Hand-over note: bag palletizing robot arm

I visited a specialist builder of bagging lines who sells to feed mills through dealers. He wants a palletizing robot arm, complete with its stand and bag gripper, to end the lifting of bags by hand. He expects 300 a year. It is a middle-priced machine: cost matters, but a stopped line costs the mill more.

**Work**
- Payload 130 kg, gripper included, at 3,210 mm from the swing axis.
- Woven, dusty, leaky bags up to 50 kg, 750 × 440 mm, 100 to 160 mm thick. They must stay level.
- 400 bags an hour, two shifts, onto pallets a quarter turn to either side of the conveyor.
- Bag centres lie 1,400 to 2,500 mm from the swing axis. The lowest bag lies 150 mm above the floor, and a full stack is 1,800 mm high.
- Dealers lay out each cell differently, so the arm must turn half a turn each way.

**What it meets**
- The pick-up conveyor has 50 mm rollers at 80 mm pitch, square to the bag's length. Its bed is open between them, at both sides and for 100 mm below their tops.
- Tool flange to ISO 9409-1-125-6-M10, as dealers also fit other grippers.
- M24 floor anchors; floor space 1,150 mm square.
- Three-phase 200 V, 6.5 kW on average; air at 6 bar.

**Limits**
- No more than 2,000 kg complete, for the mills' forklifts.
- If power or air fails, the arm must hold still and keep its bag.
- Feed dust everywhere, 0 to 40 °C. Dealers service it on site with hand tools.

**The maker**
He is a heavy-machine builder with a jobbing foundry. His fine boring stops at 100 mm diameter, and this volume won't pay for permanent dies.

## Design

**What the cell asks of the arm**

1. *Masses.* The gripper is estimated at 70 kg. With a 50 kg bag that makes 120 kg, inside the 130 kg payload.

2. *Link lengths.* The lower arm is 1,300 and the forearm 1,450, with the shoulder 300 ahead of the swing axis and the flange 240 ahead of the wrist. At the widest elbow opening, 154°, shoulder and wrist are 2,680 apart. Reach is 300 + 2,680 + 240 = 3,220 mm.

3. *Shoulder height.* From setting down the lowest bag to clearing a full stack, the wrist works about 830 to 2,440 above the floor. An 1,100 pedestal puts the shoulder at 1,760, near the middle. All four corners of the stacking zone then need arm angles of 15 to 112° and forearm slopes of −104 to −19°, within the ranges of −5 to 131° and −117 to 17°. Standing on the floor, the arm would need its forearm 27° upward at the far top corner.

**Keeping the bag level without a motor**

4. *Two parallelograms.* The rear link, crank and forearm rod hold the wrist level. A motor there would do it too, but every 10 kg at the wrist costs 10 × 9.81 × 2.68 = 263 N m at the shoulder, and it would need its own brake.

5. *Short sides.* They are 630 and 410, set about square to the middle of each range. At the ends their levers shrink to 168 and 127 mm. Payload and wrist put about 410 N m on the levelling chain, so the rod carries 410 / 0.127 = 3.2 kN.

6. *Bowed rear link.* With the arm flat, a straight link would pass 168 from the shoulder axis, through the balancer's eye, which reaches out to 195. The bow clears it. If the elbow drives at full peak against its slope buffers with the arm flat, the link carries 9.6 / 0.168 = 57 kN. Its bow turns that into about 150 MPa, close to the yield of A356-T6. The link is therefore cast in ductile iron EN-GJS-400-15: 250 / 150 = 1.7 times to yield, for about 25 kg more.

**Carrying the weight**

7. *Elbow drive at the elbow.* A push link from the turret would save weight there. On a 300 lever it would carry 9.6 / 0.3 = 32 kN at peak, and 82 kN at the ends of a 134° range. The drive stays at the elbow.

8. *Balancer.* With the arm stretched, payload, wrist, forearm, elbow, lower arm and links put about 8.5 kN m on the shoulder, by estimated masses. The reducer is rated for 7.0. Two 15 kN gas springs on a lever of about 150 mm take off at least 4.5, which leaves 4.0 at most.

9. *Drives.*

| Axis | Needed | Rated / peak |
|---|---|---|
| Swing | 3.0 kN m rms, 5 peak | 3.6 / 9.0 |
| Shoulder | 4.0 held | 7.0 / 17.5 |
| Elbow | 2.9 held | 3.8 / 9.6 |
| Flange | about 0.03 | 0.44 / 1.1 |

The flange's surplus leaves room for dealers' larger grippers. All reducers are bought two-stage cycloidal units, whose main bearings also carry the links. The weights tilt the swing unit with about 10 kN m at rest, and with about twice that in hard stops, against 34. The shoulder unit takes the swing's 9 kN m sideways and the balancer's 30 kN × 168 mm = 5, together 14 against 15. That margin is thin, and gas springs push harder as they are drawn in, so it may be gone with the arm low. The supplier must confirm the unit with the springs' full pull, as radial load too.

10. *Materials.* Base, turret, lower arm and crank are ductile iron, for stiffness, and the rear link is too, for strength. Forearm, rod and wrist are A356-T6, because weight out there loads the big drives.

**Half a turn each way**

11. *Swinging stop.* A fixed stop and a dog block part of the circle by their own widths. Here the dog pushes a pivoted stop over onto the other buffer, so the arm passes half a turn either way. A cast anvil backs the stop.

12. *Hollow swing axis.* Cables rise through a 90 bore with rounded bushes at both ends. The motors' cores are single and fine-stranded, so that they can twist. From the turret the bundle runs in sleeve or conduit to the wrist, where a rotary union takes air and signals to the gripper.

**Holding a leaky bag**

13. *Fingers.* Suction fails on woven, dusty bags. Two combs of ten 16 mm tines at 80 pitch pass between the rollers with 7 mm to each side. The top pad closes on bags 82 to 182 thick, and the side pads stand 490 apart.

14. *Closing force.* Half a bag and one pad cylinder, with all the load at the tips, ask (245 + 322) N × 175 mm = 99 N m. A 63 mm cylinder on a 104 mm lever gives 1,682 N × 104 mm = 175 N m.

15. *Failure.* Spring-applied brakes stop every axis. Two-coil valves stay where they are without power, and a reservoir behind a check valve keeps the pressure. A hand valve lets it off for service.

**Making it, at 300 a year**

- Large housings and links: sand cast. Cores make the hollows, and outside faces carry draft. The T6 treatment is ordered with the aluminium castings.
- Seats above 100 mm that line up a drive's shafts, and the crank's 125 mm bearing seats: ground. The drives' other large seats: milled with play.
- Pedestal: sawn tube and cut plate, welded; its top is milled afterwards.
- The arm's pivot pins: turned 42CrMo4, hardened and ground.
- Gears: hobbed and case-hardened 16MnCr5.
- Gripper: mostly milled or sawn 6061, with folded sheet pads.
- Bought: motors, reducers, bearings, gas springs, cylinders, valves.

**Putting it together**

1. Anchor the pedestal; dowel and bolt on the base.
2. Fit the swinging stop, swing reducer and gear, then lower the turret on and bolt it from below.
3. Bolt the stub shaft and then both reducers into the lower arm, and offer it up sideways.
4. Build the balancer on the bench. Pin it with the arm upright, and draw the springs in with the rod's nut.
5. Fit forearm, crank, wrist and links. Bearing cups are pressed in on the bench; cones slide on by hand, and shims set the preload.
6. Fit gripper, harness and covers. Grease, then zero swing, shoulder and elbow with a pin through reamed holes, and the flange with a gauge.

For service, grease nipples, the springs' charging valves and most drain plugs are reached from outside; the swing's drain plug is reached from below, through the pedestal.

**Check against the brief**

The stops of swing, shoulder, elbow and forearm slope, the crank's bearings, the pull rod's wiper, the quotes for the price, and the supplier's word on the reducers, hold up the release.

| Target | Verdict |
|---|---|
| 130 kg at 3,210 mm | Reach met: 3,220 mm. Load within the drives' ratings, but open until the supplier confirms the shoulder unit's main bearings |
| Bag sizes | Met: 82 to 182 thick, 490 between side pads |
| Bags stay level | Met by the two parallelograms |
| Stacking zone | Met at all four corners |
| 400 bags an hour | To be tested. At about 2,200 kg m², 5 kN m swings 90° in 1.7 s; the cycle comes to about 7 s against 9. Reducer and bearing life at two shifts is still to be worked out |
| Half a turn each way | Met |
| Conveyor | Met: tips dip 60 mm below the bag, of 100 |
| Floor space, M24 anchors | Met: 1,004 mm over the feet, 26 mm holes |
| 2,000 kg | Met by estimate: 1,780 kg |
| 200 V, 6.5 kW average; air at 6 bar | Voltage and air met; average to be tested |
| Tool flange | Met: six M10 on 125, pilot 80 |
| Hold on failure | Brakes met: shoulder 85 × 183 = 15.6 kN m against 4.0, elbow 44 × 159 = 7.0 against 2.9. Air holding time to be tested |
| Dust and heat | The arm's joints are sealed, except the balancer's pull rod: it needs a wiper, which isn't in the model yet. The fingers' ball bearings are plugged on one side only, and so are bought sealed, as 6005-2RS; to be tested |
| Service with hand tools | Met for grease and screws; to be tested for pivot bearings, whose cups are pressed in. Dealers get a screw puller that draws them out and in, and a gauge and shims to set each new pair's preload. The crank's cups, the largest, sit 0.05 tight: about 8.5 MPa × 8,650 mm² × 0.15 = 11 kN, or 0.2 × 11 kN × 20 mm = 44 N m on an M20 screw. The puller is to be tried on them |
| Middle price | Not costed; needs quotes for 300 a year before release |

**Weak spots**

- The crank's bearings. At the forearm's lower slope stop, rod and link together put up to 93 kN on them, from one side: the nearer takes 93 × 144 / 62 = 216 kN, about its whole static rating. Larger or wider-set bearings must be drawn. The manual has them checked after such a stop.
- Opening tines dip, so a bag drops about 60 mm onto the stack, and up to 160 + 60 = 220 mm where the fingers open over a laid bag. Whether leaky bags stand that must be tried.
- The end buffers suit teaching speed. At full speed the brakes must stop the arm, and a runaway swing bends the dog, which is then replaced. But it bends only at 150 kN × 0.3 m = 45 kN m, and the shoulder unit's main bearings, good for 15, take most of that; a softer swing stop must be worked out. Stops that catch shoulder, elbow and forearm slope at full speed and load are missed, and the model doesn't have them yet. They, and the rear link with them, must be worked out and tested; longer buffers may cost reach, which has 10 mm to spare.
- Reducer pilots and bolt circles must be checked against the supplier's drawings.

design.py (build123d, millimetres) builds the pieces and their assembly, and ends with product, the parts list, where each made piece names the folder of its shop programs. Its other words: bodies: what moves as one, the first standing still; joins: how the copies of a body hold; joints: a tree, each at 0 in the pose drawn; stops: copies that meet at the end of a range; loops: pins that close a linkage; couples: gears, screws, belts and cables; followers: pushed along until they touch; order: each copy with the way it comes from, and how far; show: about six seconds of the product at work; stands: false if it is held, hung or bolted down; mounted: what a wall, door or bench holds; pushed: stays until it is moved on; carries: the load of its use; yearly: how many are made in a year; spec: the ratings, loads, sizes and flows of such a product; drives: what moves each axis; tools: tool points with their payload; unit: two parts of one bought reducer or screw; harnesses: wires and cables with their ends, holds and runs, cut to length; tolerances: datums, sizes and fits that matter, by piece. Part 1 of 6:

FILE: design.py
"""Four-axis bag palletizing robot, 130 kg at 3210 reach, on its pedestal and with a finger gripper.

The arm lies in the XZ plane; "near" is its right side (-y), "far" its left. Links are modelled along +X from their first axis.
"""
import math
from collections import namedtuple
from functools import cache

from build123d import *


def polar(r, angle, about=(0, 0)):
    return (about[0] + r * math.cos(math.radians(angle)), about[1] + r * math.sin(math.radians(angle)))


def shifted(p, by, angle=0):
    """The point p, turned by angle about the origin and then moved."""
    return polar(p[1], angle + 90, polar(p[0], angle, by))


def heading(a, b):
    return math.degrees(math.atan2(b[1] - a[1], b[0] - a[0]))


def around(points, centres, angle=0):
    return [shifted(p, c, angle) for c in centres for p in points]


def circle(d, count, start=0, about=(0, 0)):
    return [polar(d / 2, start + 360 * k / count, about) for k in range(count)]


def corners(w, h, about=(0, 0)):
    return [(about[0] + a * w / 2, about[1] + b * h / 2) for a, b in ((-1, -1), (1, -1), (1, 1), (-1, 1))]


def near(y):
    """The plane at y, seen from the near side: its axes are x and z."""
    return Plane.XZ.offset(-y)


def spot(side, level, p):
    """The point at that level of the side's axis; p holds the two other coordinates, in the order x, y, z."""
    k = "XYZ".index(side[1])
    return (*p[:k], level, *p[k:])


def on(side, level, p=(0, 0)):
    """A place on a face that looks toward that side, with its z pointing out."""
    return Plane(spot(side, level, p), (0, 1, 0) if side[1] == "X" else (1, 0, 0), spot(side, int(side[0] + "1"), (0, 0))).location


Hub = namedtuple("Hub", "x y r")
AXIS = [(0, 0)]
# Machined features: the side that they open to, the level of their face or mouth, their sizes and their places
Facing = namedtuple("Facing", "side level size at high corner", defaults=(AXIS, 8, 11))
Bore = namedtuple("Bore", "side level d depth at", defaults=(AXIS,))
Seat = namedtuple("Seat", "side level d depth at", defaults=(AXIS,))  # a bore to H7, with a lead-in
Drill = namedtuple("Drill", "side level d depth at", defaults=(AXIS,))
Sink = namedtuple("Sink", "side level d depth at", defaults=(AXIS,))  # ends in the drill's point
Tap = namedtuple("Tap", "side level d depth at through", defaults=(AXIS, False))
Turned = namedtuple("Turned", "start outside inside edge", defaults=((), 0.8))  # steps of (diameter, z of its end)


class Pinhole(Seat):
    """A blind seat that is drilled and reamed in a jig, and ends in the drill's point."""


class Pilot(Seat):
    """An H7 seat that centres a drive. It is beyond the boring head's 100, and so is ground"""


# ---------------------------------------------------------------- shop sizes
DRAFT, STOCK, LEAD_IN = 1.5, 3, 0.8
PRESS = 0.05  # a seat under its bearing's outer ring
SLIDING = 0.02  # the play of a bearing ring that is pushed home by hand
PITCH = {3: 0.5, 4: 0.7, 5: 0.8, 6: 1, 8: 1.25, 10: 1.5, 12: 1.75, 16: 2, 20: 2.5, 24: 3}
CLEAR = {3: 3.4, 4: 4.5, 5: 5.5, 6: 6.6, 8: 9, 10: 11, 12: 13.5, 16: 17.5, 20: 22, 24: 26}
HEADS = {3: (5.5, 2.5), 4: (7, 3), 5: (8.5, 4), 6: (10, 5), 8: (13, 6), 10: (16, 8), 12: (18, 10), 16: (24, 14), 20: (30, 17)}  # ISO 4762: head, key
SHOULDER_SCREWS = {16: (24, 11, 8, 12, 18), 20: (30, 14, 10, 16, 22)}  # ISO 7379: head, its height, key, thread, its length
SUNK = {5: 10, 6: 11, 8: 15, 10: 18, 12: 20, 16: 26}  # counterbores
TOOLING = 8  # holes by which castings and plates are screwed to the machine's table

# ---------------------------------------------------------------- axes: (x, z) above the pedestal's top
PEDESTAL_HIGH = 1100
SHOULDER = (300, 660)
LOWER_ARM, FOREARM, WRIST_OUT, TOOL_DOWN = 1300, 1450, 240, 200
REAR_CRANK, FRONT_CRANK = polar(630, 159.5), polar(410, 35)
ARM_LOW, ARM_HIGH = -5, 131  # the lower arm's angle above level: 95 forward and 41 back of upright
SLOPE_LOW, SLOPE_HIGH = -117, 17  # the forearm's
ELBOW_SHUT, ELBOW_OPEN = 20, 154
LINK_Y = 165  # the plane of rear link, rod and balancer
TRUNNION, BALANCER_PIN = (-345, 628), polar(150, 93)

BASE_TURN, ARM_ANGLE, SLOPE, HAND_TURN = 18, 44, -20, 10
OPENING = 180 - ARM_ANGLE + SLOPE
ELBOW = polar(LOWER_ARM, ARM_ANGLE, SHOULDER)
WRIST_PIVOT = polar(FOREARM, SLOPE, ELBOW)
LINK_FOOT = shifted(REAR_CRANK, SHOULDER)
ROD_START = shifted(FRONT_CRANK, ELBOW)
BALANCER_EYE = shifted(BALANCER_PIN, SHOULDER, ARM_ANGLE)
BALANCER_LONG = math.dist(TRUNNION, BALANCER_EYE)
BALANCER_SHORTEST = math.dist(TRUNNION, SHOULDER) - math.hypot(*BALANCER_PIN)

# ---------------------------------------------------------------- bought drives
Motor = namedtuple("Motor", "side pilot bolts bolt shaft shaft_long key end_bolt body brake encoder socket")
MAIN_MOTOR = Motor(180, 114.3, 200, 12, 35, 79, (10, 8, 56), 12, 160, 50, 40, 42)
SHOULDER_MOTOR = MAIN_MOTOR._replace(body=280, brake=60, socket=(73, 43))  # a 6B socket with 70 A contacts
WRIST_MOTOR = Motor(130, 110, 145, 8, 24, 55, (8, 7, 36), 8, 125, 40, 35, 20)
MOTOR_FLANGE, MOTOR_PILOT, SOCKET_OUT, GUARD_SCREWS = 18, 4, 14, corners(56, 56)

MOTOR_RING, CORD, CORD_SUNK = 118, 2, 1.5  # O-rings go by their inside diameter, and lie in grooves of the bought units

# Levels run along the reducer's own z from the carrier's mounting face, into the unit.
Reducer = namedtuple("Reducer", "carrier hollow front flange rear levels case_holes case_bolt carrier_holes carrier_bolt carrier_ring")
SWING_BOLTS = [polar(170, -92 + 120 * group + 22.5 + 15 * k) for group in range(3) for k in range(6)]
SWING_REDUCER = Reducer(392, 122, 460, 560, 460, (23, 60, 100, 170), circle(520, 24, 7.5), 12, [(x, -y) for x, y in SWING_BOLTS], 16, 310)
SHOULDER_REDUCER = Reducer(290, 62, 320, 395, 340, (17, 77, 117, 162), circle(372, 24, 7.5), 12, circle(250, 12), 16, MOTOR_RING)
ELBOW_REDUCER = Reducer(250, 62, 280, 325, 280, (10, 30, 60, 125), circle(304, 24, 7.5), 10, circle(220, 12), 16, MOTOR_RING)
WRIST_REDUCER = Reducer(148, 66, 182, 222, 182, (8, 30, 50, 78), circle(204, 8, 22.5), 8, circle(106, 6, 15), 10, 72)

# Hardened diamond pins clock the reducers on their pilots and take shear off their bolts
REDUCER_DOWEL, STOP_DOWEL, DOG_DOWEL = (12, 40), (16, 40), (16, 80)
SWING_DOWEL, SHOULDER_DOWEL, CASE_DOWEL, ELBOW_DOWEL = polar(176, 28), polar(125, -15), (186, 0), polar(110, 15)
DIAMOND_PLAY = 0.04  # e6 in H7
DOWEL_OUT, SWING_DOWEL_OUT = 14, 22  # the swing's enters the turret before the gear's bearing does
ELBOW_WASHER = (17, 30, 4)  # EN 14399-6: 190 MPa on the forearm at 90 kN a bolt

# ---------------------------------------------------------------- zeroing: a pin through two reamed holes sets each encoder
ZERO_PIN, ZERO_OPENING = 10, 60  # with the swing at the base's front, the lower arm level, and the elbow at this opening
SWING_ZERO, SHOULDER_ZERO, ELBOW_ZERO = (-322, -20), (245, -95), (140, -150)
FLANGE_ZERO, FLANGE_ZERO_HIGH = (WRIST_OUT - 8, -208), 18  # an angle gauge joins the wrist's hole to one in the flange's rim

# ---------------------------------------------------------------- pivots: two taper roller bearings on a headed pin
Pivot = namedtuple("Pivot", "bore outer ring body mouth seal wide inset nut nut_wide pitch head head_screws cap cap_screws anchor")
LINK_PIVOT = Pivot(40, 68, 19, 50, 72, 8, 80, 14, 58, 9, 1.5, 92, circle(72, 4, 45), 100, circle(86, 4, 45), 60)
WRIST_PIVOT_KIT = Pivot(50, 80, 20, 60, 85, 8, 100, 17, 70, 11, 1.5, 110, circle(86, 6), 130, circle(108, 4, 45), 70)
CRANK_PIVOT = Pivot(80, 125, 29, 100, 130, 12, 110, 22, 105, 15, 2, 148, circle(126, 8, 22.5), 172, circle(152, 6), 104)
PIVOT_GAP, PIN_HEAD, CAP_THICK, BLACK_CAP = 5, 14, 8, 100
# Standard bearings stand up to 0.7 further apart than drawn. Each pair is gauged in its eye, and a pack of shims, 0.8 to 1.8 thick, makes up the spacer to 0.04 of preload.
SHIM = 1
EYE_NEAR, EYE_FAR = LINK_Y - LINK_PIVOT.wide / 2, LINK_Y + LINK_PIVOT.wide / 2
ANCHOR_NEAR = EYE_FAR + PIVOT_GAP
ANCHOR_FAR = ANCHOR_NEAR + LINK_PIVOT.anchor
EYE_R = 53

# ---------------------------------------------------------------- cable clamps: bore, height of its middle, screw spacing
Clamp = namedtuple("Clamp", "bore high screws")
TRUNK_CLAMP, CONDUIT_CLAMP, BUNDLE_CLAMP, CABLE_CLAMP = Clamp(36, 28, 68), Clamp(48, 30, 72), Clamp(39, 26, 62), Clamp(21, 17, 46)
CLAMP_LONG, CLAMP_FOOT = 24, 12

# ---------------------------------------------------------------- pedestal
PEDESTAL_SIDE, TOP_THICK, TOP_HOLE = 880, 30, 420
TOP_ROUND = 10  # the swing's cable loop lies on the rim of the hole
LEG, RAIL, TUBE_WALL, LEG_SPAN = 160, 120, 10, 704
FOOT_SIDE, FOOT_THICK, LOW_RAIL = 300, 20, 160

# ---------------------------------------------------------------- base
BASE_SIDE, BASE_FOOT, BASE_PARTING, DRUM_R, DRUM_TOP, DRUM_WALL = 760, 28, 14, 283, 185, 18
BOLT_FACE, RELIEF, RELIEF_HALF = BASE_FOOT - 2, 4, 205  # the foot stands on its four corners
FLARE_R, FLARE_TOP = 305, 60
BASE_BOLTS = [*corners(680, 480)[:3], (-255, 280), *corners(480, 680)]  # the fourth stands clear of the connector box
BASE_DOWELS, DOWEL_DEEP = [(0, -345), (345, 110)], 22
LIFTING_EYES = [*corners(604, 604)[:3], (-175, 335)]  # the fourth stands beside the connector box
DUCT_END, DUCT_HALF, DUCT_TOP, ZERO_BOSS = -398, 145, 140, 7
DUCT_SCREWS = [(y, z) for y in (-132, 132) for z in (24, 72, 120)]
BOX_AT, BOX_SIDE, BOX_LONG, BOX_PLATE, PANEL_SIDE, PANEL_THICK = (-357, 111), 140, 225, 5, 164, 4
BOX_HOLE, BOX_SCREWS, EARTH_AT = (20, -20), corners(76, 52, (20, -10)), (20, 17)
PANEL_SCREWS, PANEL_Y = corners(150, 150), DUCT_HALF + 2 * BOX_PLATE + BOX_LONG
Socket = namedtuple("Socket", "at cutout screws")  # EN 175301-801 bulkhead housings, sizes 24B and 16B
SOCKETS, AIR_INLET = [Socket((0, -40), 112, corners(130, 32)), Socket((0, 40), 86, corners(103, 32))], (44, 0)
INLET_D, PLUG_HOLE = 20, 40
POST_AT, POST_TOP = (351, -100), 178
SWITCH_SCREWS, SWITCH_TURN = [(0, -36), (0, 36)], heading((0, 0), POST_AT)
STOP_PIVOT, STOP_LONG, STOP_HALF, STOP_LEAN, STOP_RING = (0, 52), 133, 20, 34, 40  # the dog throws this stop from buffer to buffer
STOP_INNER, STOP_THICK, STOP_WALL, STOP_WALL_TOP, STOP_WALL_HALF = 285, 30, 342, 144, 130
# Struck, the stop squeezes its buffer by 2 and lies on a cast anvil, right behind the place where the dog meets it, with its nose 27 above the dog's lower edge
ANVIL_LEAN, ANVIL_FOOT, ANVIL_SEAT = 37.5, 71, (97, 130)
STOP_BUFFERS = [shifted((30, way * (STOP_HALF + STOP_RING / 2)), STOP_PIVOT, 90 + way * STOP_LEAN) for way in (-1, 1)]
STOP_SCREWS, LEAD_HOLE = [STOP_PIVOT, *STOP_BUFFERS], (0, 75)
DOG_R, DOG_THICK, DOG_WING, DOG_STEM = 286, 25, (28, 60), (7, 128)  # half angle and depth
# In a runaway the dog's mild steel stem bends, from 150 kN on, and is then replaced; its bolts and dowels hold 280 kN.
DOG_SCREWS, DOG_DOWELS = ([polar(DOG_R + DOG_THICK / 2, -90 + a) for a in angles] for angles in ((-24, -14, 14, 24), (-19, 19)))

# ---------------------------------------------------------------- turret
SWING_FACE, DECK_LOW, DECK_TOP, DECK_PARTING, GEAR_ROOF, DOME_TOP = 285, 278, 342, 326, 330, 356
SWING_GEARS, WRIST_GEARS = (2.5, 27, 113), (1.5, 44, 76)  # module, pinion's teeth, wheel's teeth
BACKLASH = 0.15
SWING_MOTOR_ANGLE, SWING_MOTOR_FACE = -92, 470
SWING_MOTOR_AT = polar(SWING_GEARS[0] * sum(SWING_GEARS[1:]) / 2, SWING_MOTOR_ANGLE)
SWING_GEAR_LOW, SWING_GEAR_SCREWS, SLEEVE_D = 300, circle(156, 6), 100
SLEEVE_RING_AT, SLEEVE_GROOVE = 124, 95.4  # squeezes a 3 cord by 23%
PINION_BEARING, PINION_SEAT = (75, 92, 25), 380  # an NK 75/25 takes the tooth force off the motor's shaft
TOWER_R, TOWER_FLANGE, TOWER_FLANGE_LOW = 88, 110, 446
TOWER_FACE, TOWER_PORTS = -266, [(-6, 396), (-6, 433)]  # a nipple over the needle bearing, and a vent right under the lip seal
SHOULDER_MOTOR_FACE, SHOULDER_FACE, LUG_FAR = -140, -92, 16
# Shoulder and elbow take their grease behind the motor's seal; it passes through the reducer and leaves by a plug in the lower arm's far side
SHOULDER_NIPPLE, GREASE_WAY = ("+X", SHOULDER[0] + 162, (-102, SHOULDER[1] + 24)), 8.5
CHEEK_OUT, CHEEK_IN, CHEEK_TOP, LEDGE_OUT, TRUNNION_FACE = 96, 72, 715, 138, 120  # from the link plane
BRACKET_FOOT = 22
BRACKET_SCREWS = [(x, LINK_Y + way * 120) for x in (-285, -205, -160) for way in (-1, 1)]
BRACKET_DOWELS = [(x, LINK_Y + way * 120) for x in (-245, -132) for way in (-1, 1)]
BATTERY_AT, BATTERY_FACE, BATTERY_FLOOR, BATTERY_SIDE = (262, 418), -250, -170, 144
BATTERY_SCREWS, BOARD_SIDE, BOARD_THICK, BOARD_SCREWS, STANDOFF = corners(128, 128), 84, 1.6, corners(72, 72), 10
CELLS, CELL_PEGS = [(0, 19 * (k - 1.5)) for k in range(4)], [(-23.24, 6), (23.24, -6)]  # Keystone 2460 holders for AA cells
BRACKET_HOLES = [(16, -24), (16, 24)]
SKIRT_HOLES, SKIRT_PANEL = [(-76, 305), (182, 305)], (-52, 135)  # for the user's brackets, with a sunk panel between them
DECK_BRACKETS = [((-272, -60), 0), ((205, 170), 90)]
DECK_CLAMPS = [((-165, -215), -65), ((130, -292), -15)]  # place and heading

# ---------------------------------------------------------------- balancer, along +X from its trunnions
BALANCER_REAR, BALANCER_FRONT, BALANCER_HALF, BALANCER_NOSE, BALANCER_SIDE, BALANCER_WALL = -190, 412, 145, 106, 65, 25
SPRINGS, SPRING_D, SPRING_BODY, SPRING_ROD, SPRING_STROKE = [(0, -54), (0, 54)], 75, 310, 36, 200
SPRING_BASE, SPRING_SCREWS, SPRING_PRELOAD = BALANCER_FRONT - BALANCER_WALL, [(-20, 0), (20, 0)], 4
SPRING_FREE = SPRING_BASE - SPRING_BODY - SPRING_STROKE
YOKE_THICK, PULL_ROD_D, EYE_SHANK, EYE_PIN_DEEP = 40, 30, 75, 42
PULL_ROD_LONG = round(BALANCER_SHORTEST - EYE_SHANK - SPRING_FREE - SPRING_PRELOAD)
YOKE_AT = BALANCER_LONG - EYE_SHANK - PULL_ROD_LONG
BALANCER_COVER_SCREWS, SPRING_PLATE_SCREWS = corners(108, 170), corners(109, 44) + corners(109, 124)
CORE_HOLES, TRUNNION_BOSS = [(-135, -72), (-135, 72)], 36

# ---------------------------------------------------------------- lower arm
ARM_FACE, ARM_NEAR, ARM_FAR, ARM_PARTING, ARM_WALL = 25, 30, 215, 60, 11
ARM_END = (LOWER_ARM, 0)
HUB_BACK, HEAD_BACK, PIN_BOSS, STUB_FACE = 92, 114, 143, 218
ARM_WINDOWS, WINDOW_SCREWS = [(470, -40), (940, -36)], corners(112, 84)
ARM_CLAMP, NEAR_WINDOW = (650, -35), ((695, -38), 116, 78)
SHOULDER_BLOCK, ELBOW_BLOCK = (270, 2), (210, 128)  # radius and angle of the stop blocks
BLOCK_HALF, BLOCK_HIGH, BUFFER, OVERTRAVEL = 32, 55, 23, 2
SHUT_OVERTRAVEL = 1  # the folding forearm meets its buffer while it is still clear of the turret
BLOCK_SCREWS = corners(24, 36)
ARM_PLUGS = [(-105, 108), (LOWER_ARM + 118, 25)]
ARM_STEP, ARM_PADS = (520, 690, -90), [(600, 715, 80), (780, 895, 77)]  # a shallow step in the near face and two pads on the back: x from, x to, z of the edge
INDEX_PLATES, INDEX_FACE, INDEX_THICK = [(238, 110), (LOWER_ARM, 200)], 34, 8

# ---------------------------------------------------------------- crank, rear link and rod
CRANK_NEAR = STUB_FACE + PIVOT_GAP
CRANK_FAR, CRANK_FACE, CRANK_BACK, CRANK_PARTING = CRANK_NEAR + CRANK_PIVOT.wide, 228, 268, 246
CRANK_CLAMP = 58  # its heading
BOW_R, BOW_HIGH, BOW_DEEP, BOW_WIDE = 1325, 162, 88, 64
ROD_SIDE, ROD_SHANK, ROD_FLARE = 50, (200, FOREARM - 100), (20, 90)  # the flare's distance from an eye's axis, and its depth there
EYE_NECK, NECK_HALF, NECK_WIDE = 120, 31, 76

# ---------------------------------------------------------------- forearm
FOREARM_NEAR, FOREARM_FAR, FOREARM_PARTING, FOREARM_WALL = -88, 4, -42, 9
ELBOW_MOTOR_FACE, ELBOW_FACE, NOSE_FAR = -75, -35, 8
NOSE_NEAR, NOSE = NOSE_FAR - WRIST_PIVOT_KIT.wide, (FOREARM, 0)
FOREARM_WINDOW, PLATE_THICK, PLATE_SCREWS, PLATE_CLAMP = (612, -4), 6, corners(76, 100), (0, 125)
FOREARM_CLAMPS = [((255, 72), -25), ((900, -12), 0), ((1255, 0), 0)]
CABLE_GUARD_AT = (1125, -42)
SUNK_PANEL, PANEL_FLOOR = [(690, -74, 12), (1345, -46, 12), (1345, 45, 12), (690, 66, 12)], FOREARM_NEAR + 3
ELBOW_NIPPLE, ELBOW_PORT = ("-Z", -161, (27, -52)), (27, -44)
# Two degrees beyond each end of the slope, 16 and 26 short of the rod's dead centres, buffers on two ledges of the forearm meet the rod's eye and a rib of the wrist.
ROD_LEDGE = [round(v) for v in shifted((EYE_NECK - 25, -NECK_HALF - BUFFER), shifted(FRONT_CRANK, (0, 0), -SLOPE_HIGH - OVERTRAVEL))]
WRIST_LEDGE = (FOREARM - 196, 40)
SLOPE_BUFFERS = [("+Z", ROD_LEDGE[1], (ROD_LEDGE[0], 150)), *[("+Z", WRIST_LEDGE[1], (WRIST_LEDGE[0] + way * 21, 30)) for way in (-1, 1)]]

# ---------------------------------------------------------------- wrist, from its pivot
J4, WRIST_FACE, WRIST_LOW, WRIST_TOP, WRIST_PARTING = (WRIST_OUT, 0), -170, -120, -45, -95
WRIST_MOTOR_AT, WRIST_MOTOR_FACE = (WRIST_OUT, -WRIST_GEARS[0] * sum(WRIST_GEARS[1:]) / 2), -10
WRIST_GEAR_LOW, WRIST_GEAR_SCREWS, WRIST_ROOF = -82, circle(74, 6), -58
LEVER_NEAR, LEVER_FAR, LEVER_EYE_FAR = 56, 80, LINK_Y - LINK_PIVOT.anchor / 2 - PIVOT_GAP
WRIST_CLAMP, WRIST_LUG_LOW, WRIST_LUG_TOP = (WRIST_OUT, -208), -107, -70
UNION_LOW, UNION_SCREWS = 5, [(-12, 60), (12, 60)]  # the rotary union on the hollow shaft
WRIST_NIPPLE, WRIST_PLUG = (WRIST_OUT + 50, 20), (WRIST_OUT - 52, 4)
TOOL_SCREWS, TOOL_DOWEL, TOOL_PILOT = circle(125, 6), polar(62.5, 90), 80  # ISO 9409-1-125-6-M10

# ---------------------------------------------------------------- gripper, from the tool face; the bag lies along Y
HAND_PLATE = (400, 500, 16)
BEAM, BEAM_LONG, BEAM_Y = 50, 620, 225
BEAM_LOW = -HAND_PLATE[2] - BEAM
BEAM_SCREWS = [(-170, 0), (-130, 0), (130, 0), (170, 0)]
SIDE_RAIL_X, TRAY_THICK, TRAY_SCREWS, RING_R, RING_HIGH = 300, 3, corners(120, 320), 245, 72
ROCKER, COMB, COMB_LONG, COMB_THICK = (250, -104), (290, -330), 780, 20
BLOCK_WIDE, ROCKER_SCREWS = 30, [(-33, 0), (33, 0)]
FINGER_Y, FINGER_THICK = 160, 28
TINES, TINE_D, TINE_DROP, TINE_LONG, TINE_BEND, TINE_PIN, TINE_EDGE = [80 * k - 360 for k in range(10)], 16, 75, 215, 32, 6, 1
GRIP_Y, GRIP_LEVER, GRIP_ANCHOR, GRIP_STROKE = 102, polar(105, -116), (-127, -80), 100
GRIP_PIN = shifted(GRIP_LEVER, ROCKER)
GRIP_LONG = math.dist(GRIP_ANCHOR, GRIP_PIN)
GRIP_PIN_D, LUG_THICK, LEVER_THICK, LUG_SCREWS = 16, 40, 16, [(-18, 0), (18, 0)]  # ISO 15552 clevis and ISO 8140 fork, bore 63
PAD_BODY, PAD_SIDES, PAD_STROKE, PAD_TOP, PAD_SCREWS = 144, (112, 48), 100, -331, corners(96, 30)  # guided cylinders, bore 32, for bags 90 to 180 thick
GUIDES, GUIDE_D, GUIDE_OUT, PAD_PLATE, PAD_HOLES = [(-39, 0), (39, 0)], 20, 36, 12, [(-20, 0), (20, 0)]  # with the pad up, the guide rods stand in blind holes of the beam
SWITCH_SLOT, GRIP_SWITCHES, BAG_SWITCH = (5, 6), (92, 92 + GRIP_STROKE), -25 - PAD_STROKE  # fingers shut, fingers open, and the pad right down, which means no bag
POST_X, POST_LONG = 190, 184
VALVE_AT, VALVE_SCREWS = (150, 0), [(-30, 0), (30, 0)]
TANK_X, TANK_D, TANK_LONG, TANK_FOOT, TANK_SCREWS = 152, 68, 220, 4, [(108, -60), (108, 60)]  # the air reservoir in the tray
DUMP_PORT, GAUGE_PORT = ("+Y", 22, (208, 22)), ("+Z", 36, (207, -14))  # on the reservoir, behind its check valve
G_QUARTER, G_EIGHTH = (13.16, 1.337), (9.73, 0.907)  # ISO 228 threads: diameter, pitch
HOSE_CLAMP, TRAY_CLAMP, BEAM_CLAMP, RAIL_CLAMP = Clamp(12, 15, 40), ((-155, 65), 72), ((-262, 0), 225), ((0, 14), 180)

# ---------------------------------------------------------------- folded sheet: legs along the middle of the sheet, turns, holes as (leg, along it, across, d)
Folded = namedtuple("Folded", "thick wide legs turns holes")
MOTOR_GUARD = Folded(2, 148, (14, 244, 14), (90, 90), [(1, 122 + a, b, 5.5) for a, b in GUARD_SCREWS])
CABLE_GUARD = Folded(1.5, 190, (20, 34, 44, 34, 20), (90, -90, -90, 90), [(leg, along, b, 5.5) for leg, along in ((0, 8), (4, 12)) for b in (-75, 75)])
HARNESS_BRACKET = Folded(6, 88, (51, 159), (90,), [(0, a, b, 9) for a, b in BRACKET_HOLES])
SIDE_PAD = Folded(6, 760, (76, 139), (-90,), [(0, 18, b, 9) for b in (-BEAM_Y, BEAM_Y)])  # it ends 25 above the tines, so that it takes the thinnest bag's side load
TOP_PAD = Folded(4, 660, (24, 216, 24), (90, 90), [(1, 108 + a, b, 9) for a, b in around(PAD_HOLES, [(0, -BEAM_Y), (0, BEAM_Y)])])
BRACKET_FACE, UPRIGHT_CLAMP, SLANTED_CLAMP = 54, ((0, 150), 90), ((0, 120), 116)  # the two places and headings of a clamp on a harness bracket


# ---------------------------------------------------------------- modelling helpers
def outline(nodes):
    """A face through nodes, anticlockwise: (x, y, r) is a corner rounded to r, a Hub a circle that the edge wraps."""
    count = len(nodes)
    centres = [Vector(n[0], n[1]) for n in nodes]
    wraps = [n[2] if isinstance(n, Hub) else 0 for n in nodes]
    lines = []
    for k in range(count):
        m = (k + 1) % count
        span = centres[m] - centres[k]
        out = span.normalized().rotate(Axis.Z, -math.degrees(math.acos((wraps[k] - wraps[m]) / span.length)))
        lines.append([centres[k] + out * wraps[k], centres[m] + out * wraps[m]])
    ways = [(b - a).normalized() for a, b in lines]
    arcs = []
    for k, node in enumerate(nodes):
        turn = math.atan2(ways[k - 1].cross(ways[k]).Z, ways[k - 1].dot(ways[k]))
        if not wraps[k]:
            back = node[2] * math.tan(abs(turn) / 2)
            lines[k - 1][1], lines[k][0] = centres[k] - ways[k - 1] * back, centres[k] + ways[k] * back
        if node[2]:
            arcs.append(Edge.make_tangent_arc(lines[k - 1][1], ways[k - 1], lines[k][0]))
    face = Face(Wire(arcs + [Edge.make_line(a, b) for a, b in lines]))
    return face if face.normal_at().Z > 0 else -face


def section(nodes):
    return Pos(nodes.x, nodes.y) * Face(Wire.make_circle(nodes.r)) if isinstance(nodes, Hub) else outline(nodes)


def box_nodes(x0, x1, y0, y1, r):
    return [(x0, y0, r), (x1, y0, r), (x1, y1, r), (x0, y1, r)]


def slab(nodes, low, high, widest, edge=5, axis="Y", draft=DRAFT):
    """A cast body between two levels of the axis: drafted both ways from its widest level, with rounded edges (one radius, or low and high)."""
    plane, way = (near(widest), Vector(0, 1, 0)) if axis == "Y" else (Plane.XY.offset(widest), Vector(0, 0, 1))
    ends = [(level, r) for level, r in zip((low, high), edge if isinstance(edge, tuple) else (edge, edge)) if level != widest]
    with BuildPart() as body:
        for level, r in ends:
            with BuildPart(mode=Mode.PRIVATE) as half:
                extrude(section(nodes), abs(level - widest))
                draft_faces = [f for f in half.faces() if abs(f.normal_at().Z) < 0.5]
                add(half.solid().draft(draft_faces, Plane.XY, draft), mode=Mode.REPLACE)
                if r:
                    fillet(half.faces().sort_by(Axis.Z)[-1].edges(), r)
            forward = (level - widest) * way.dot(plane.z_dir) > 0
            add(plane * (half.solid() if forward else half.solid().mirror(Plane.XY)))
    return body.part


def spun(points):
    """A solid of revolution about Z through (radius, z) points."""
    return Solid.revolve(Face(Wire.make_polygon([(r, 0, z) for r, z in points])), 360, Axis.Z)


def cutter(cut):
    """What one machined feature takes away: its mouth is at z = 0, and the tool comes from +z."""
    if isinstance(cut, Facing):
        if isinstance(cut.size, tuple):
            w, h = cut.size
            return Solid.extrude(outline(box_nodes(-w / 2, w / 2, -h / 2, h / 2, cut.corner)), (0, 0, cut.high))
        return Solid.make_cylinder(cut.size / 2, cut.high)
    r = cut.d / 2
    if isinstance(cut, Tap) and not cut.through:
        core, end = r - PITCH[cut.d] / 2, cut.depth + 3 * PITCH[cut.d]
        return spun([(0, 0), (r, 0), (r, -cut.depth), (core, -cut.depth), (core, -end), (0, -end - 0.36 * core)])
    if isinstance(cut, Seat):
        return spun([(0, 0), (r + LEAD_IN, 0), (r, -LEAD_IN), (r, -cut.depth), (0, -cut.depth - 0.6 * r * isinstance(cut, Pinhole))])
    return spun([(0, 0), (r, 0), (r, -cut.depth), (0, -cut.depth - 0.6 * r * isinstance(cut, Sink))])


def machine(cuts):
    """Takes the listed faces, bores and holes out of the part that is being built."""
    for kind in (Facing, Seat, Bore, Sink, Drill, Tap):
        tools = [on(cut.side, cut.level, p) * cutter(cut) for cut in cuts if isinstance(cut, kind) for p in cut.at]
        if tools:
            add(tools, mode=Mode.SUBTRACT)


def contour(steps, start, sign, edge):
    """(radius, z) points of a turned face from its (diameter, end) steps; sign is 1 outside and -1 in a bore. Standing corners are chamfered."""
    points, z = [], start
    for k, (d, end) in enumerate(steps):
        r = d / 2
        first = k == 0 or (d - steps[k - 1][0]) * sign > 2 * edge
        last = k == len(steps) - 1 or (d - steps[k + 1][0]) * sign > 2 * edge
        drilled = sign < 0 and d <= 20
        ramp = 2 if sign > 0 and not last and 0 < d - steps[k + 1][0] < 0.5 else 0  # leads a bearing onto its seat
        points += [(r - sign * edge, z), (r, z + edge)] if first and not drilled else [(r, z)]
        points += [(r, end - edge), (r - sign * edge, end)] if last and not drilled else [(r, end - ramp)]
        z = end
    return points


def turned(shape, cuts=()):
    """A piece turned about Z, with the holes that follow on the mill."""
    inside = contour(shape.inside or [(0, shape.outside[-1][1])], shape.start, -1, shape.edge)
    with BuildPart() as part:
        with BuildSketch(Plane.XZ):
            Polygon(*contour(shape.outside, shape.start, 1, shape.edge), *inside[::-1], align=None)
        revolve(axis=Axis.Z)
        machine(cuts)
    return part.part


def plate(nodes, thick, holes=(), windows=(), cuts=()):
    """A flat piece on z = 0: its outline, holes as (d, places), windows as outlines, and machined features."""
    with BuildPart() as part:
        with BuildSketch():
            add(section(nodes))
            for d, places in holes:
                with Locations(*places):
                    Circle(d / 2, mode=Mode.SUBTRACT)
            for window in windows:
                add(section(window), mode=Mode.SUBTRACT)
        extrude(amount=thick)
        machine(cuts)
    return part.part


def upright(nodes, thick, cuts=()):
    """A piece with an outline in x and z, as thick to each side of y = 0."""
    with BuildPart() as part:
        extrude(Plane.XZ * section(nodes), thick / 2, both=True)
        machine(cuts)
    return part.part


def folded(sheet, cuts=()):
    """A strip folded about Y. Its first leg lies on z = 0, along +x from the origin."""
    t, inner = sheet.thick, 1.5 * sheet.thick
    angles = [sum(sheet.turns[:k]) for k in range(len(sheet.legs))]
    knees = [(0, t / 2)]
    for leg, angle in zip(sheet.legs, angles):
        knees.append(polar(leg, angle, knees[-1]))

    def skin(side):
        bends = [(*polar(t / math.sqrt(2), angle + turn / 2 + 90 * side, knee), inner + t * (turn * side < 0)) for knee, angle, turn in zip(knees[1:], angles, sheet.turns)]
        return [(*polar(t / 2, 90 * side, knees[0]), 0), *bends, (*polar(t / 2, angles[-1] + 90 * side, knees[-1]), 0)]

    with BuildPart() as part:
        extrude(Plane.XZ * outline(skin(-1) + skin(1)[::-1]), sheet.wide / 2, both=True)
        for leg, along, across, d in sheet.holes:
            x, z = polar(along, angles[leg], knees[leg])
            with Locations(Pos(x, across, z) * Rot(0, -angles[leg], 0)):
                Cylinder(d / 2, 2 * t, mode=Mode.SUBTRACT)
        machine(cuts)
    return part.part


def block(x0, x1, y0, y1, z0, z1):
    return Solid.make_box(x1 - x0, y1 - y0, z1 - z0, Plane((x0, y0, z0)))


def web(points, x0, x1):
    """A cast rib across X, with an outline in y and z."""
    return Rot(0, 0, 90) * slab([(y, z, 6) for y, z in points], -x1, -x0, -(x0 + x1) / 2, 4)


def oval(centre, long, wide):
    return [Hub(centre[0] + way * (long - wide) / 2, centre[1], wide / 2) for way in (-1, 1)]


def cast_hole(centre, d, low, high, narrowest, axis="Y"):
    """The room that sand leaves in a boss, widening both ways from the parting."""
    return slab(Hub(*centre, d / 2), low, high, narrowest, 0, axis, -DRAFT)


def teeth(module, count):
    """The outline of a 20 degree involute spur gear, with a tooth on +x."""
    pitch = module * count / 2
    base, root, tip = pitch * math.cos(math.radians(20)), pitch - 1.25 * module, pitch + module + 0.1

    def involute(r):
        angle = math.acos(min(base / r, 1))
        return math.degrees(math.tan(angle) - angle)

    def half(r):
        return 90 / count - math.degrees(BACKLASH / 2 / pitch) + involute(pitch) - involute(r)

    foot, edges = max(base, root + 0.2 * module), []
    for k in range(count):
        at, step = 360 * k / count, 360 / count
        up, down = ([polar(r, at + way * half(r)) for r in (root, foot, pitch, tip)] for way in (-1, 1))
        edges += [Edge.make_line(*up[:2]), Edge.make_three_point_arc(*up[1:]), Edge.make_line(up[3], down[3]), Edge.make_three_point_arc(*down[:0:-1]),
                  Edge.make_line(down[1], down[0]), Edge.make_line(down[0], polar(root, at + step - half(root)))]
    return Face(Wire(edges))


def eye_cuts(kit, at, low, high, cap_side):
    """Both faces and the seats of an eye that holds a pivot's bearings."""
    cuts = []
    for side, level in (("-Y", low), ("+Y", high)):
        inward = level - int(side[0] + "1") * (kit.seal + 2)
        cuts += [Facing(side, level, kit.cap + 24, at), Seat(side, level, kit.mouth, kit.seal + 2, at), Seat(side, inward, kit.outer - PRESS, kit.inset + kit.ring - kit.seal - 2, at)]
        cuts += [Tap(side, level, 5, 12, around(kit.cap_screws, at))] * (side == cap_side)
    deep = kit.inset + kit.ring
    return cuts + [Bore("-Y", low + deep, kit.outer - 8, kit.wide - 2 * deep + 1, at)]


def anchor_cuts(kit, at, side, level):
    """The bore and the screw holes for a pivot's pin, whose head lies on that side."""
    return [Seat(side, level, kit.body, kit.anchor + 1, at), Tap(side, level, 8, 16, around(kit.head_screws, at))]


def pilot_seat(d):
    """A milled seat, with play, for a pilot that lines up no two shafts."""
    return d + (0.16 if d > 300 else 0.13 if d > 150 else 0.08)


def motor_cuts(motor, side, level, at, seal, seal_deep, exact=True):
    inward = level - int(side[0] + "1") * (MOTOR_PILOT + 1)
    kind, d = (Pilot, motor.pilot) if exact else (Seat, pilot_seat(motor.pilot))
    return [kind(side, level, d, MOTOR_PILOT + 1, [at]), Seat(side, inward, seal, seal_deep - MOTOR_PILOT - 1, [at]),
            Tap(side, level, motor.bolt, 2 * motor.bolt - 2, circle(motor.bolts, 4, 45, at))]


def sunk_holes(side, level, size, sunk, deep, at):
    """Counterbored clearance holes, deep in all."""
    return [Bore(side, level, SUNK[size], sunk, at), Drill(side, level, CLEAR[size], deep, at)]


def grease_way(nipple, deep):
    side, level, at = nipple
    return [Tap(side, level, 10, 12, [at]), Sink(side, level, GREASE_WAY, deep, [at])]


def clamp_holes(clamp, at, angle):
    return [polar(way * clamp.screws / 2, angle + 90, at) for way in (-1, 1)]


def stop_lug(block_at, angle, way, inner, about=(0, 0), tip=30, root=(25, 48)):
    """The outline of a cast lug that meets a stop block's buffer when the block stands at that angle."""
    face = BLOCK_HALF + BUFFER
    points = [(inner, face), (block_at[0] + 24, face), (block_at[0] + 24, face + tip), (inner - root[0], face + root[1])]
    return [(*shifted((r, way * t), about, angle), 7) for r, t in points[::way]]


# ---------------------------------------------------------------- castings
# Each keeps a low pad where its ingate is cut off: its place on the parting, the way out, width and height.
Gate = namedtuple("Gate", "at out width height")


def gate_pad(gate, axis, deep=30):
    frame = Plane(gate.at, gate.out, spot("+" + axis, 1, (0, 0)))
    return frame * (slab(box_nodes(-deep, 10, -gate.width / 2, gate.width / 2, 2), -gate.height / 2, gate.height / 2, 0, 0, "Z", 3) - block(0, 20, -200, 200, -50, 50))


def machined(casting, cuts):
    with BuildPart() as part:
        add(casting)
        machine(cuts)
    return part.part


BASE_GATE = Gate((0, BASE_SIDE / 2 + 2, BASE_PARTING), (0, 1, 0), 80, 16)
BASE_TOOLING = Drill("+Z", BASE_FOOT, TOOLING, BASE_FOOT + STOCK, corners(120, 700) + corners(700, 350))
BASE_JIG = [BASE_TOOLING, Tap("-X", DUCT_END, 6, 12, DUCT_SCREWS), Tap("+Y", DUCT_HALF, 6, 14, around([*BOX_SCREWS, EARTH_AT], [BOX_AT])),
            Drill("+X", DRUM_R, 18, 24, [LEAD_HOLE]), Sink("+Y", STOP_WALL, 20.5, 60, STOP_SCREWS), Tap("+Y", STOP_WALL - 60, 16, 36, STOP_SCREWS, True)]
BASE_CUTS = [
    Facing("-Z", 0, (200, 200), corners(590, 590)), Seat("-Z", RELIEF, 12, BASE_FOOT - RELIEF, BASE_DOWELS), Facing("+Z", DRUM_TOP, 2 * DRUM_R + 10), Facing("+Z", POST_TOP, (76, 140), [POST_AT]),
    Seat("+Z", DRUM_TOP, pilot_seat(SWING_REDUCER.rear), 40), Tap("+Z", DRUM_TOP, 12, 24, SWING_REDUCER.case_holes),
    Facing("+Z", BOLT_FACE, 42, BASE_BOLTS + LIFTING_EYES, 3), Drill("-Z", 0, 22, BASE_FOOT, BASE_BOLTS), Tap("-Z", 0, 16, BASE_FOOT, LIFTING_EYES, True),
    Tap("+Z", POST_TOP, 6, 12, around(SWITCH_SCREWS, [POST_AT], SWITCH_TURN)), Seat("+Z", DUCT_TOP + ZERO_BOSS, ZERO_PIN, 12, [SWING_ZERO])]


def anvil():
    """It stands between the stop's walls, and its sloping face takes the stop's flank."""
    low, top = (shifted((along, -STOP_HALF), STOP_PIVOT, 90 - ANVIL_LEAN) for along in ANVIL_SEAT)
    nodes = [(ANVIL_FOOT, BASE_PARTING), (STOP_WALL_HALF - 8, BASE_PARTING), (STOP_WALL_HALF - 12, top[1]), top, low]
    return upright([(*p, 0) for p in nodes], STOP_THICK + 20)

@cache
def base_skin():
    half = BASE_SIDE / 2
    with BuildPart() as base:
        add(slab(box_nodes(-half, half, -half, half, 130), -STOCK, BASE_FOOT, BASE_PARTING, (0, 5), "Z"))
        add(spun([(0, BASE_FOOT), (FLARE_R, BASE_FOOT), (DRUM_R - 2, FLARE_TOP), (0, FLARE_TOP)]))
        fillet([e for e in base.edges().filter_by(GeomType.CIRCLE) if abs(e.radius - FLARE_R) < 0.1], 10)
        add(block(-100, 100, 250, STOP_WALL, BASE_FOOT, FLARE_TOP), mode=Mode.SUBTRACT)  # the flare ends at the swing stop's walls
        add(slab(Hub(0, 0, DRUM_R), BASE_PARTING, DRUM_TOP + STOCK, BASE_PARTING, 0, "Z", 1))
        add(slab(box_nodes(DUCT_END - 6, -200, -DUCT_HALF - 4, DUCT_HALF + 4, 8), -STOCK, DUCT_TOP, BASE_PARTING, (0, 6), "Z"))
        add(slab(box_nodes(POST_AT[0] - 27, POST_AT[0] + 27, POST_AT[1] - 60, POST_AT[1] + 60, 14), BASE_PARTING, POST_TOP + STOCK, BASE_PARTING, 0, "Z"))
        for inner, outer in ((246, STOP_INNER - 0.5), (STOP_INNER + STOP_THICK + 0.5, STOP_WALL)):
            add(slab(box_nodes(-STOP_WALL_HALF, STOP_WALL_HALF, inner, outer, 10), BASE_PARTING, STOP_WALL_TOP, BASE_PARTING, 5, "Z", 1))
        add([Pos(0, STOP_INNER + STOP_THICK / 2) * Rot(0, 0, turn) * anvil() for turn in (0, 180)])
        add(slab(Hub(*SWING_ZERO, 14), DUCT_TOP - 4, DUCT_TOP + ZERO_BOSS, DUCT_TOP - 4, 2, "Z"))
        add(gate_pad(BASE_GATE, "Z"))
        for w, h in ((half + 50, RELIEF_HALF), (RELIEF_HALF, half + 50)):
            add(slab(box_nodes(-w, w, -h, h, 0), -STOCK - 1, RELIEF, -STOCK - 1, 0, "Z", 15), mode=Mode.SUBTRACT)
    return base.part


@cache
def base_room():
    """The inside of drum and cable duct, open below, to the rear and to the connector box."""
    with BuildPart() as room:
        add(slab(Hub(0, 0, DRUM_R - DRUM_WALL), -45, DRUM_TOP - 34, BASE_PARTING, (0, 12), "Z", 1))
        add(slab(Hub(0, 0, SWING_REDUCER.rear / 2 - STOCK), 140, DRUM_TOP + 45, 140, 0, "Z"))
        add(slab(box_nodes(DUCT_END - 30, -150, 24 - DUCT_HALF, DUCT_HALF - 24, 12), BASE_PARTING, DUCT_TOP - 12, BASE_PARTING, 6, "Z"))
        with Locations(on("+Y", DUCT_HALF, shifted(BOX_HOLE, BOX_AT))):
            Cylinder(30, 70)
    return room.part


@cache
def base_casting():
    with BuildPart() as base:
        add(base_skin())
        add(base_room(), mode=Mode.SUBTRACT)
        # the core forms the two cover faces, so they have no draft
        add(block(DUCT_END - 20, DUCT_END, -160, 160, -10, 150), mode=Mode.SUBTRACT)
        add(block(DUCT_END - 20, -276, DUCT_HALF, DUCT_HALF + 10, BASE_FOOT + 6, 150), mode=Mode.SUBTRACT)
    return base.part


def make_base():
    return machined(base_casting(), BASE_JIG + BASE_CUTS)


DECK_EDGE = [(-110, -328, 60), (230, -328, 60), (440, -200, 70), (440, 190, 90), (290, 315, 60), (-360, 315, 70), (-360, -50, 60)]
TURRET_GATE = Gate((0, 317, DECK_PARTING), (0, 1, 0), 110, 16)
TURRET_TOOLING = [Drill("+Z", DECK_TOP, TOOLING, 30, [(-295, 10), (-235, -130), (175, -285), (385, -170), (385, 190), (130, 275)]),
                  Drill("-Y", -135, TOOLING, 100, [(415, 490), (490, 470), (150, 490)]), Drill("-Y", LINK_Y - CHEEK_OUT, TOOLING, 26, [(-285, 440), (-270, 540)]),
                  Drill("+Y", LINK_Y + CHEEK_OUT, TOOLING, 26, [(-285, 440), (-270, 540)])]
TURRET_NIPPLE, TURRET_PLUG = (-112, -55), (-92, -8)  # the plug vents; grease goes down through the reducer and leaves under its carrier
TURRET_JIG = [Tap("+Z", DECK_TOP, 8, 18, [p for at, angle in DECK_BRACKETS for p in around(BRACKET_HOLES, [at], angle)], True),
              Tap("+Z", DECK_TOP, 6, 10, [p for at, angle in DECK_CLAMPS for p in clamp_holes(CABLE_CLAMP, at, angle)]),
              Tap("+Z", DOME_TOP, 10, DOME_TOP - GEAR_ROOF, [TURRET_NIPPLE, TURRET_PLUG], True),
              Tap("-Y", DECK_EDGE[0][1], 12, 14, SKIRT_HOLES[:1]), Tap("-Y", DECK_EDGE[0][1], 12, 17, SKIRT_HOLES[1:], True), *grease_way(SHOULDER_NIPPLE, 116)]
# The shoulder reducer's rear cover hides the back of its carrier from an anvil, so this pin is pressed into the turret
TURRET_DOWEL = Seat("+Y", SHOULDER_FACE, REDUCER_DOWEL[0], REDUCER_DOWEL[1] - DOWEL_OUT, [shifted(SHOULDER_DOWEL, SHOULDER)])
TURRET_CUTS = [
    Facing("-Z", DECK_LOW, (900, 700), [(30, 0)]), Pilot("-Z", DECK_LOW, SWING_REDUCER.carrier, SWING_FACE - DECK_LOW), Tap("-Z", SWING_FACE, 16, 28, SWING_BOLTS),
    Pilot("-Z", GEAR_ROOF, 150 + SLIDING, 16), Bore("-Z", GEAR_ROOF + 16, 140, 2), Seat("-Z", GEAR_ROOF + 18, SLEEVE_D, 26), Tap("-Z", DECK_LOW, 12, 24, DOG_SCREWS),
    Seat("-Z", DECK_LOW, DOG_DOWEL[0], 22, DOG_DOWELS), Seat("-Z", SWING_FACE, REDUCER_DOWEL[0], SWING_DOWEL_OUT + 2, [SWING_DOWEL]), Seat("-Z", DECK_LOW, ZERO_PIN, DECK_TOP - DECK_LOW, [SWING_ZERO]),
    Facing("+Z", SWING_MOTOR_FACE, 222, [SWING_MOTOR_AT]), *motor_cuts(MAIN_MOTOR, "+Z", SWING_MOTOR_FACE, SWING_MOTOR_AT, 100, 30),
    Seat("+Z", PINION_SEAT, PINION_BEARING[1] - PRESS / 2, PINION_BEARING[2], [SWING_MOTOR_AT]),
    Facing("+Z", CHEEK_TOP, (290, 90), [(-230, LINK_Y + way * 105) for way in (-1, 1)]), Tap("+Z", CHEEK_TOP, 12, 21, BRACKET_SCREWS), Seat("+Z", CHEEK_TOP, 8, 14, BRACKET_DOWELS[:2]),
    Facing("-Y", SHOULDER_MOTOR_FACE, 310, [SHOULDER], 4), *motor_cuts(MAIN_MOTOR, "-Y", SHOULDER_MOTOR_FACE, SHOULDER, 80, 30),
    *sunk_holes("-Y", SHOULDER_MOTOR_FACE, 16, 17, 52, around(SHOULDER_REDUCER.carrier_holes, [SHOULDER])),
    Facing("-Y", BATTERY_FACE, (176, 149), [shifted((0, 1), BATTERY_AT)], 4), Tap("-Y", BATTERY_FACE, 5, 10, around(BATTERY_SCREWS, [BATTERY_AT])),
    Tap("-Y", BATTERY_FLOOR, 3, 8, around(BOARD_SCREWS, [BATTERY_AT])),
    Facing("-Y", TOWER_FACE, 18, TOWER_PORTS, 4), Tap("-Y", TOWER_FACE, 10, 12, TOWER_PORTS), Drill("-Y", TOWER_FACE, GREASE_WAY, 46, TOWER_PORTS),
    Pilot("+Y", SHOULDER_FACE + 10, SHOULDER_REDUCER.carrier, 10, [SHOULDER]), Seat("+Y", LUG_FAR, ZERO_PIN, 80, [shifted(SHOULDER_ZERO, SHOULDER)]),
    *[cut for side, y in (("-Y", LINK_Y - TRUNNION_FACE), ("+Y", LINK_Y + TRUNNION_FACE)) for cut in (
        Facing(side, y, BLACK_CAP + 6, [TRUNNION], 4), Seat(side, y, LINK_PIVOT.body, 52, [TRUNNION]), Tap(side, y, 8, 16, around(LINK_PIVOT.head_screws, [TRUNNION])))]]


@cache
def turret_deck():
    """The deck with its skirt, the gear housing and the swing motor's boss: all that the pattern forms itself."""
    low = DECK_LOW - STOCK
    inside = [(-103, -312, 46), (225, -312, 46), (424, -191, 56), (424, 182, 76), (284, 299, 46), (-344, 299, 56), (-344, -44, 46)]
    with BuildPart() as deck:
        add(slab(DECK_EDGE, low, DECK_TOP, DECK_PARTING, (0, 6), "Z"))
        add(slab(inside, low - 1, DECK_PARTING - 1, low - 1, 8, "Z"), mode=Mode.SUBTRACT)
        add(slab(Hub(0, 0, 206), low, DOME_TOP, DECK_PARTING, (0, 10), "Z"))
        add(slab(Hub(0, 0, 82), DECK_PARTING, 372, DECK_PARTING, 8, "Z"))
        add(slab(Hub(*SWING_MOTOR_AT, TOWER_R), DECK_PARTING, SWING_MOTOR_FACE + STOCK, DECK_PARTING, 0, "Z", 1))
        add(slab(Hub(*SWING_MOTOR_AT, 66), low, DECK_PARTING, DECK_PARTING, 0, "Z"))
        for p, r in [*[(p, 22) for p in DOG_SCREWS], *[(p, 18) for p in DOG_DOWELS], (SWING_ZERO, 16)]:
            add(slab(Hub(*p, r), low, DECK_PARTING, DECK_PARTING, 0, "Z"))
        add(slab(box_nodes(SKIRT_HOLES[0][0] - 11, SKIRT_HOLES[0][0] + 15, -318, -296, 3), low, DECK_PARTING, DECK_PARTING, 0, "Z"))
        add(gate_pad(TURRET_GATE, "Z", 12))
        add(slab(box_nodes(*SKIRT_PANEL, -360, DECK_EDGE[0][1] + 5, 8), low - 1, DECK_PARTING - 2, low - 1, 3, "Z"), mode=Mode.SUBTRACT)
        add(slab(Hub(0, 0, SWING_REDUCER.carrier / 2 - STOCK), low - 1, SWING_FACE - STOCK, low - 1, 0, "Z"), mode=Mode.SUBTRACT)
    return deck.part


@cache
def turret_gear_room():
    with BuildPart() as room:
        add(slab(Hub(0, 0, 151), DECK_LOW - 45, GEAR_ROOF, DECK_LOW, (0, 4), "Z"))
        add(slab(Hub(0, 0, SLEEVE_D / 2 - STOCK), DECK_PARTING, 400, DECK_PARTING, 0, "Z"))
        add(slab(Hub(*SWING_MOTOR_AT, 44), 294, 400, 294, 0, "Z", 1))
        add(slab(Hub(*SWING_MOTOR_AT, 48), 400, SWING_MOTOR_FACE + 40, 400, 0, "Z", 1))
        add(slab(Hub(*SWING_MOTOR_AT, TOWER_R - 22), PINION_SEAT + 3, 425, 405, 10, "Z"))
        add(Pos(*SWING_MOTOR_AT, PINION_SEAT - 8) * Solid.make_cone(40, 52, 12))  # leads the needle bearing in
    return room.part
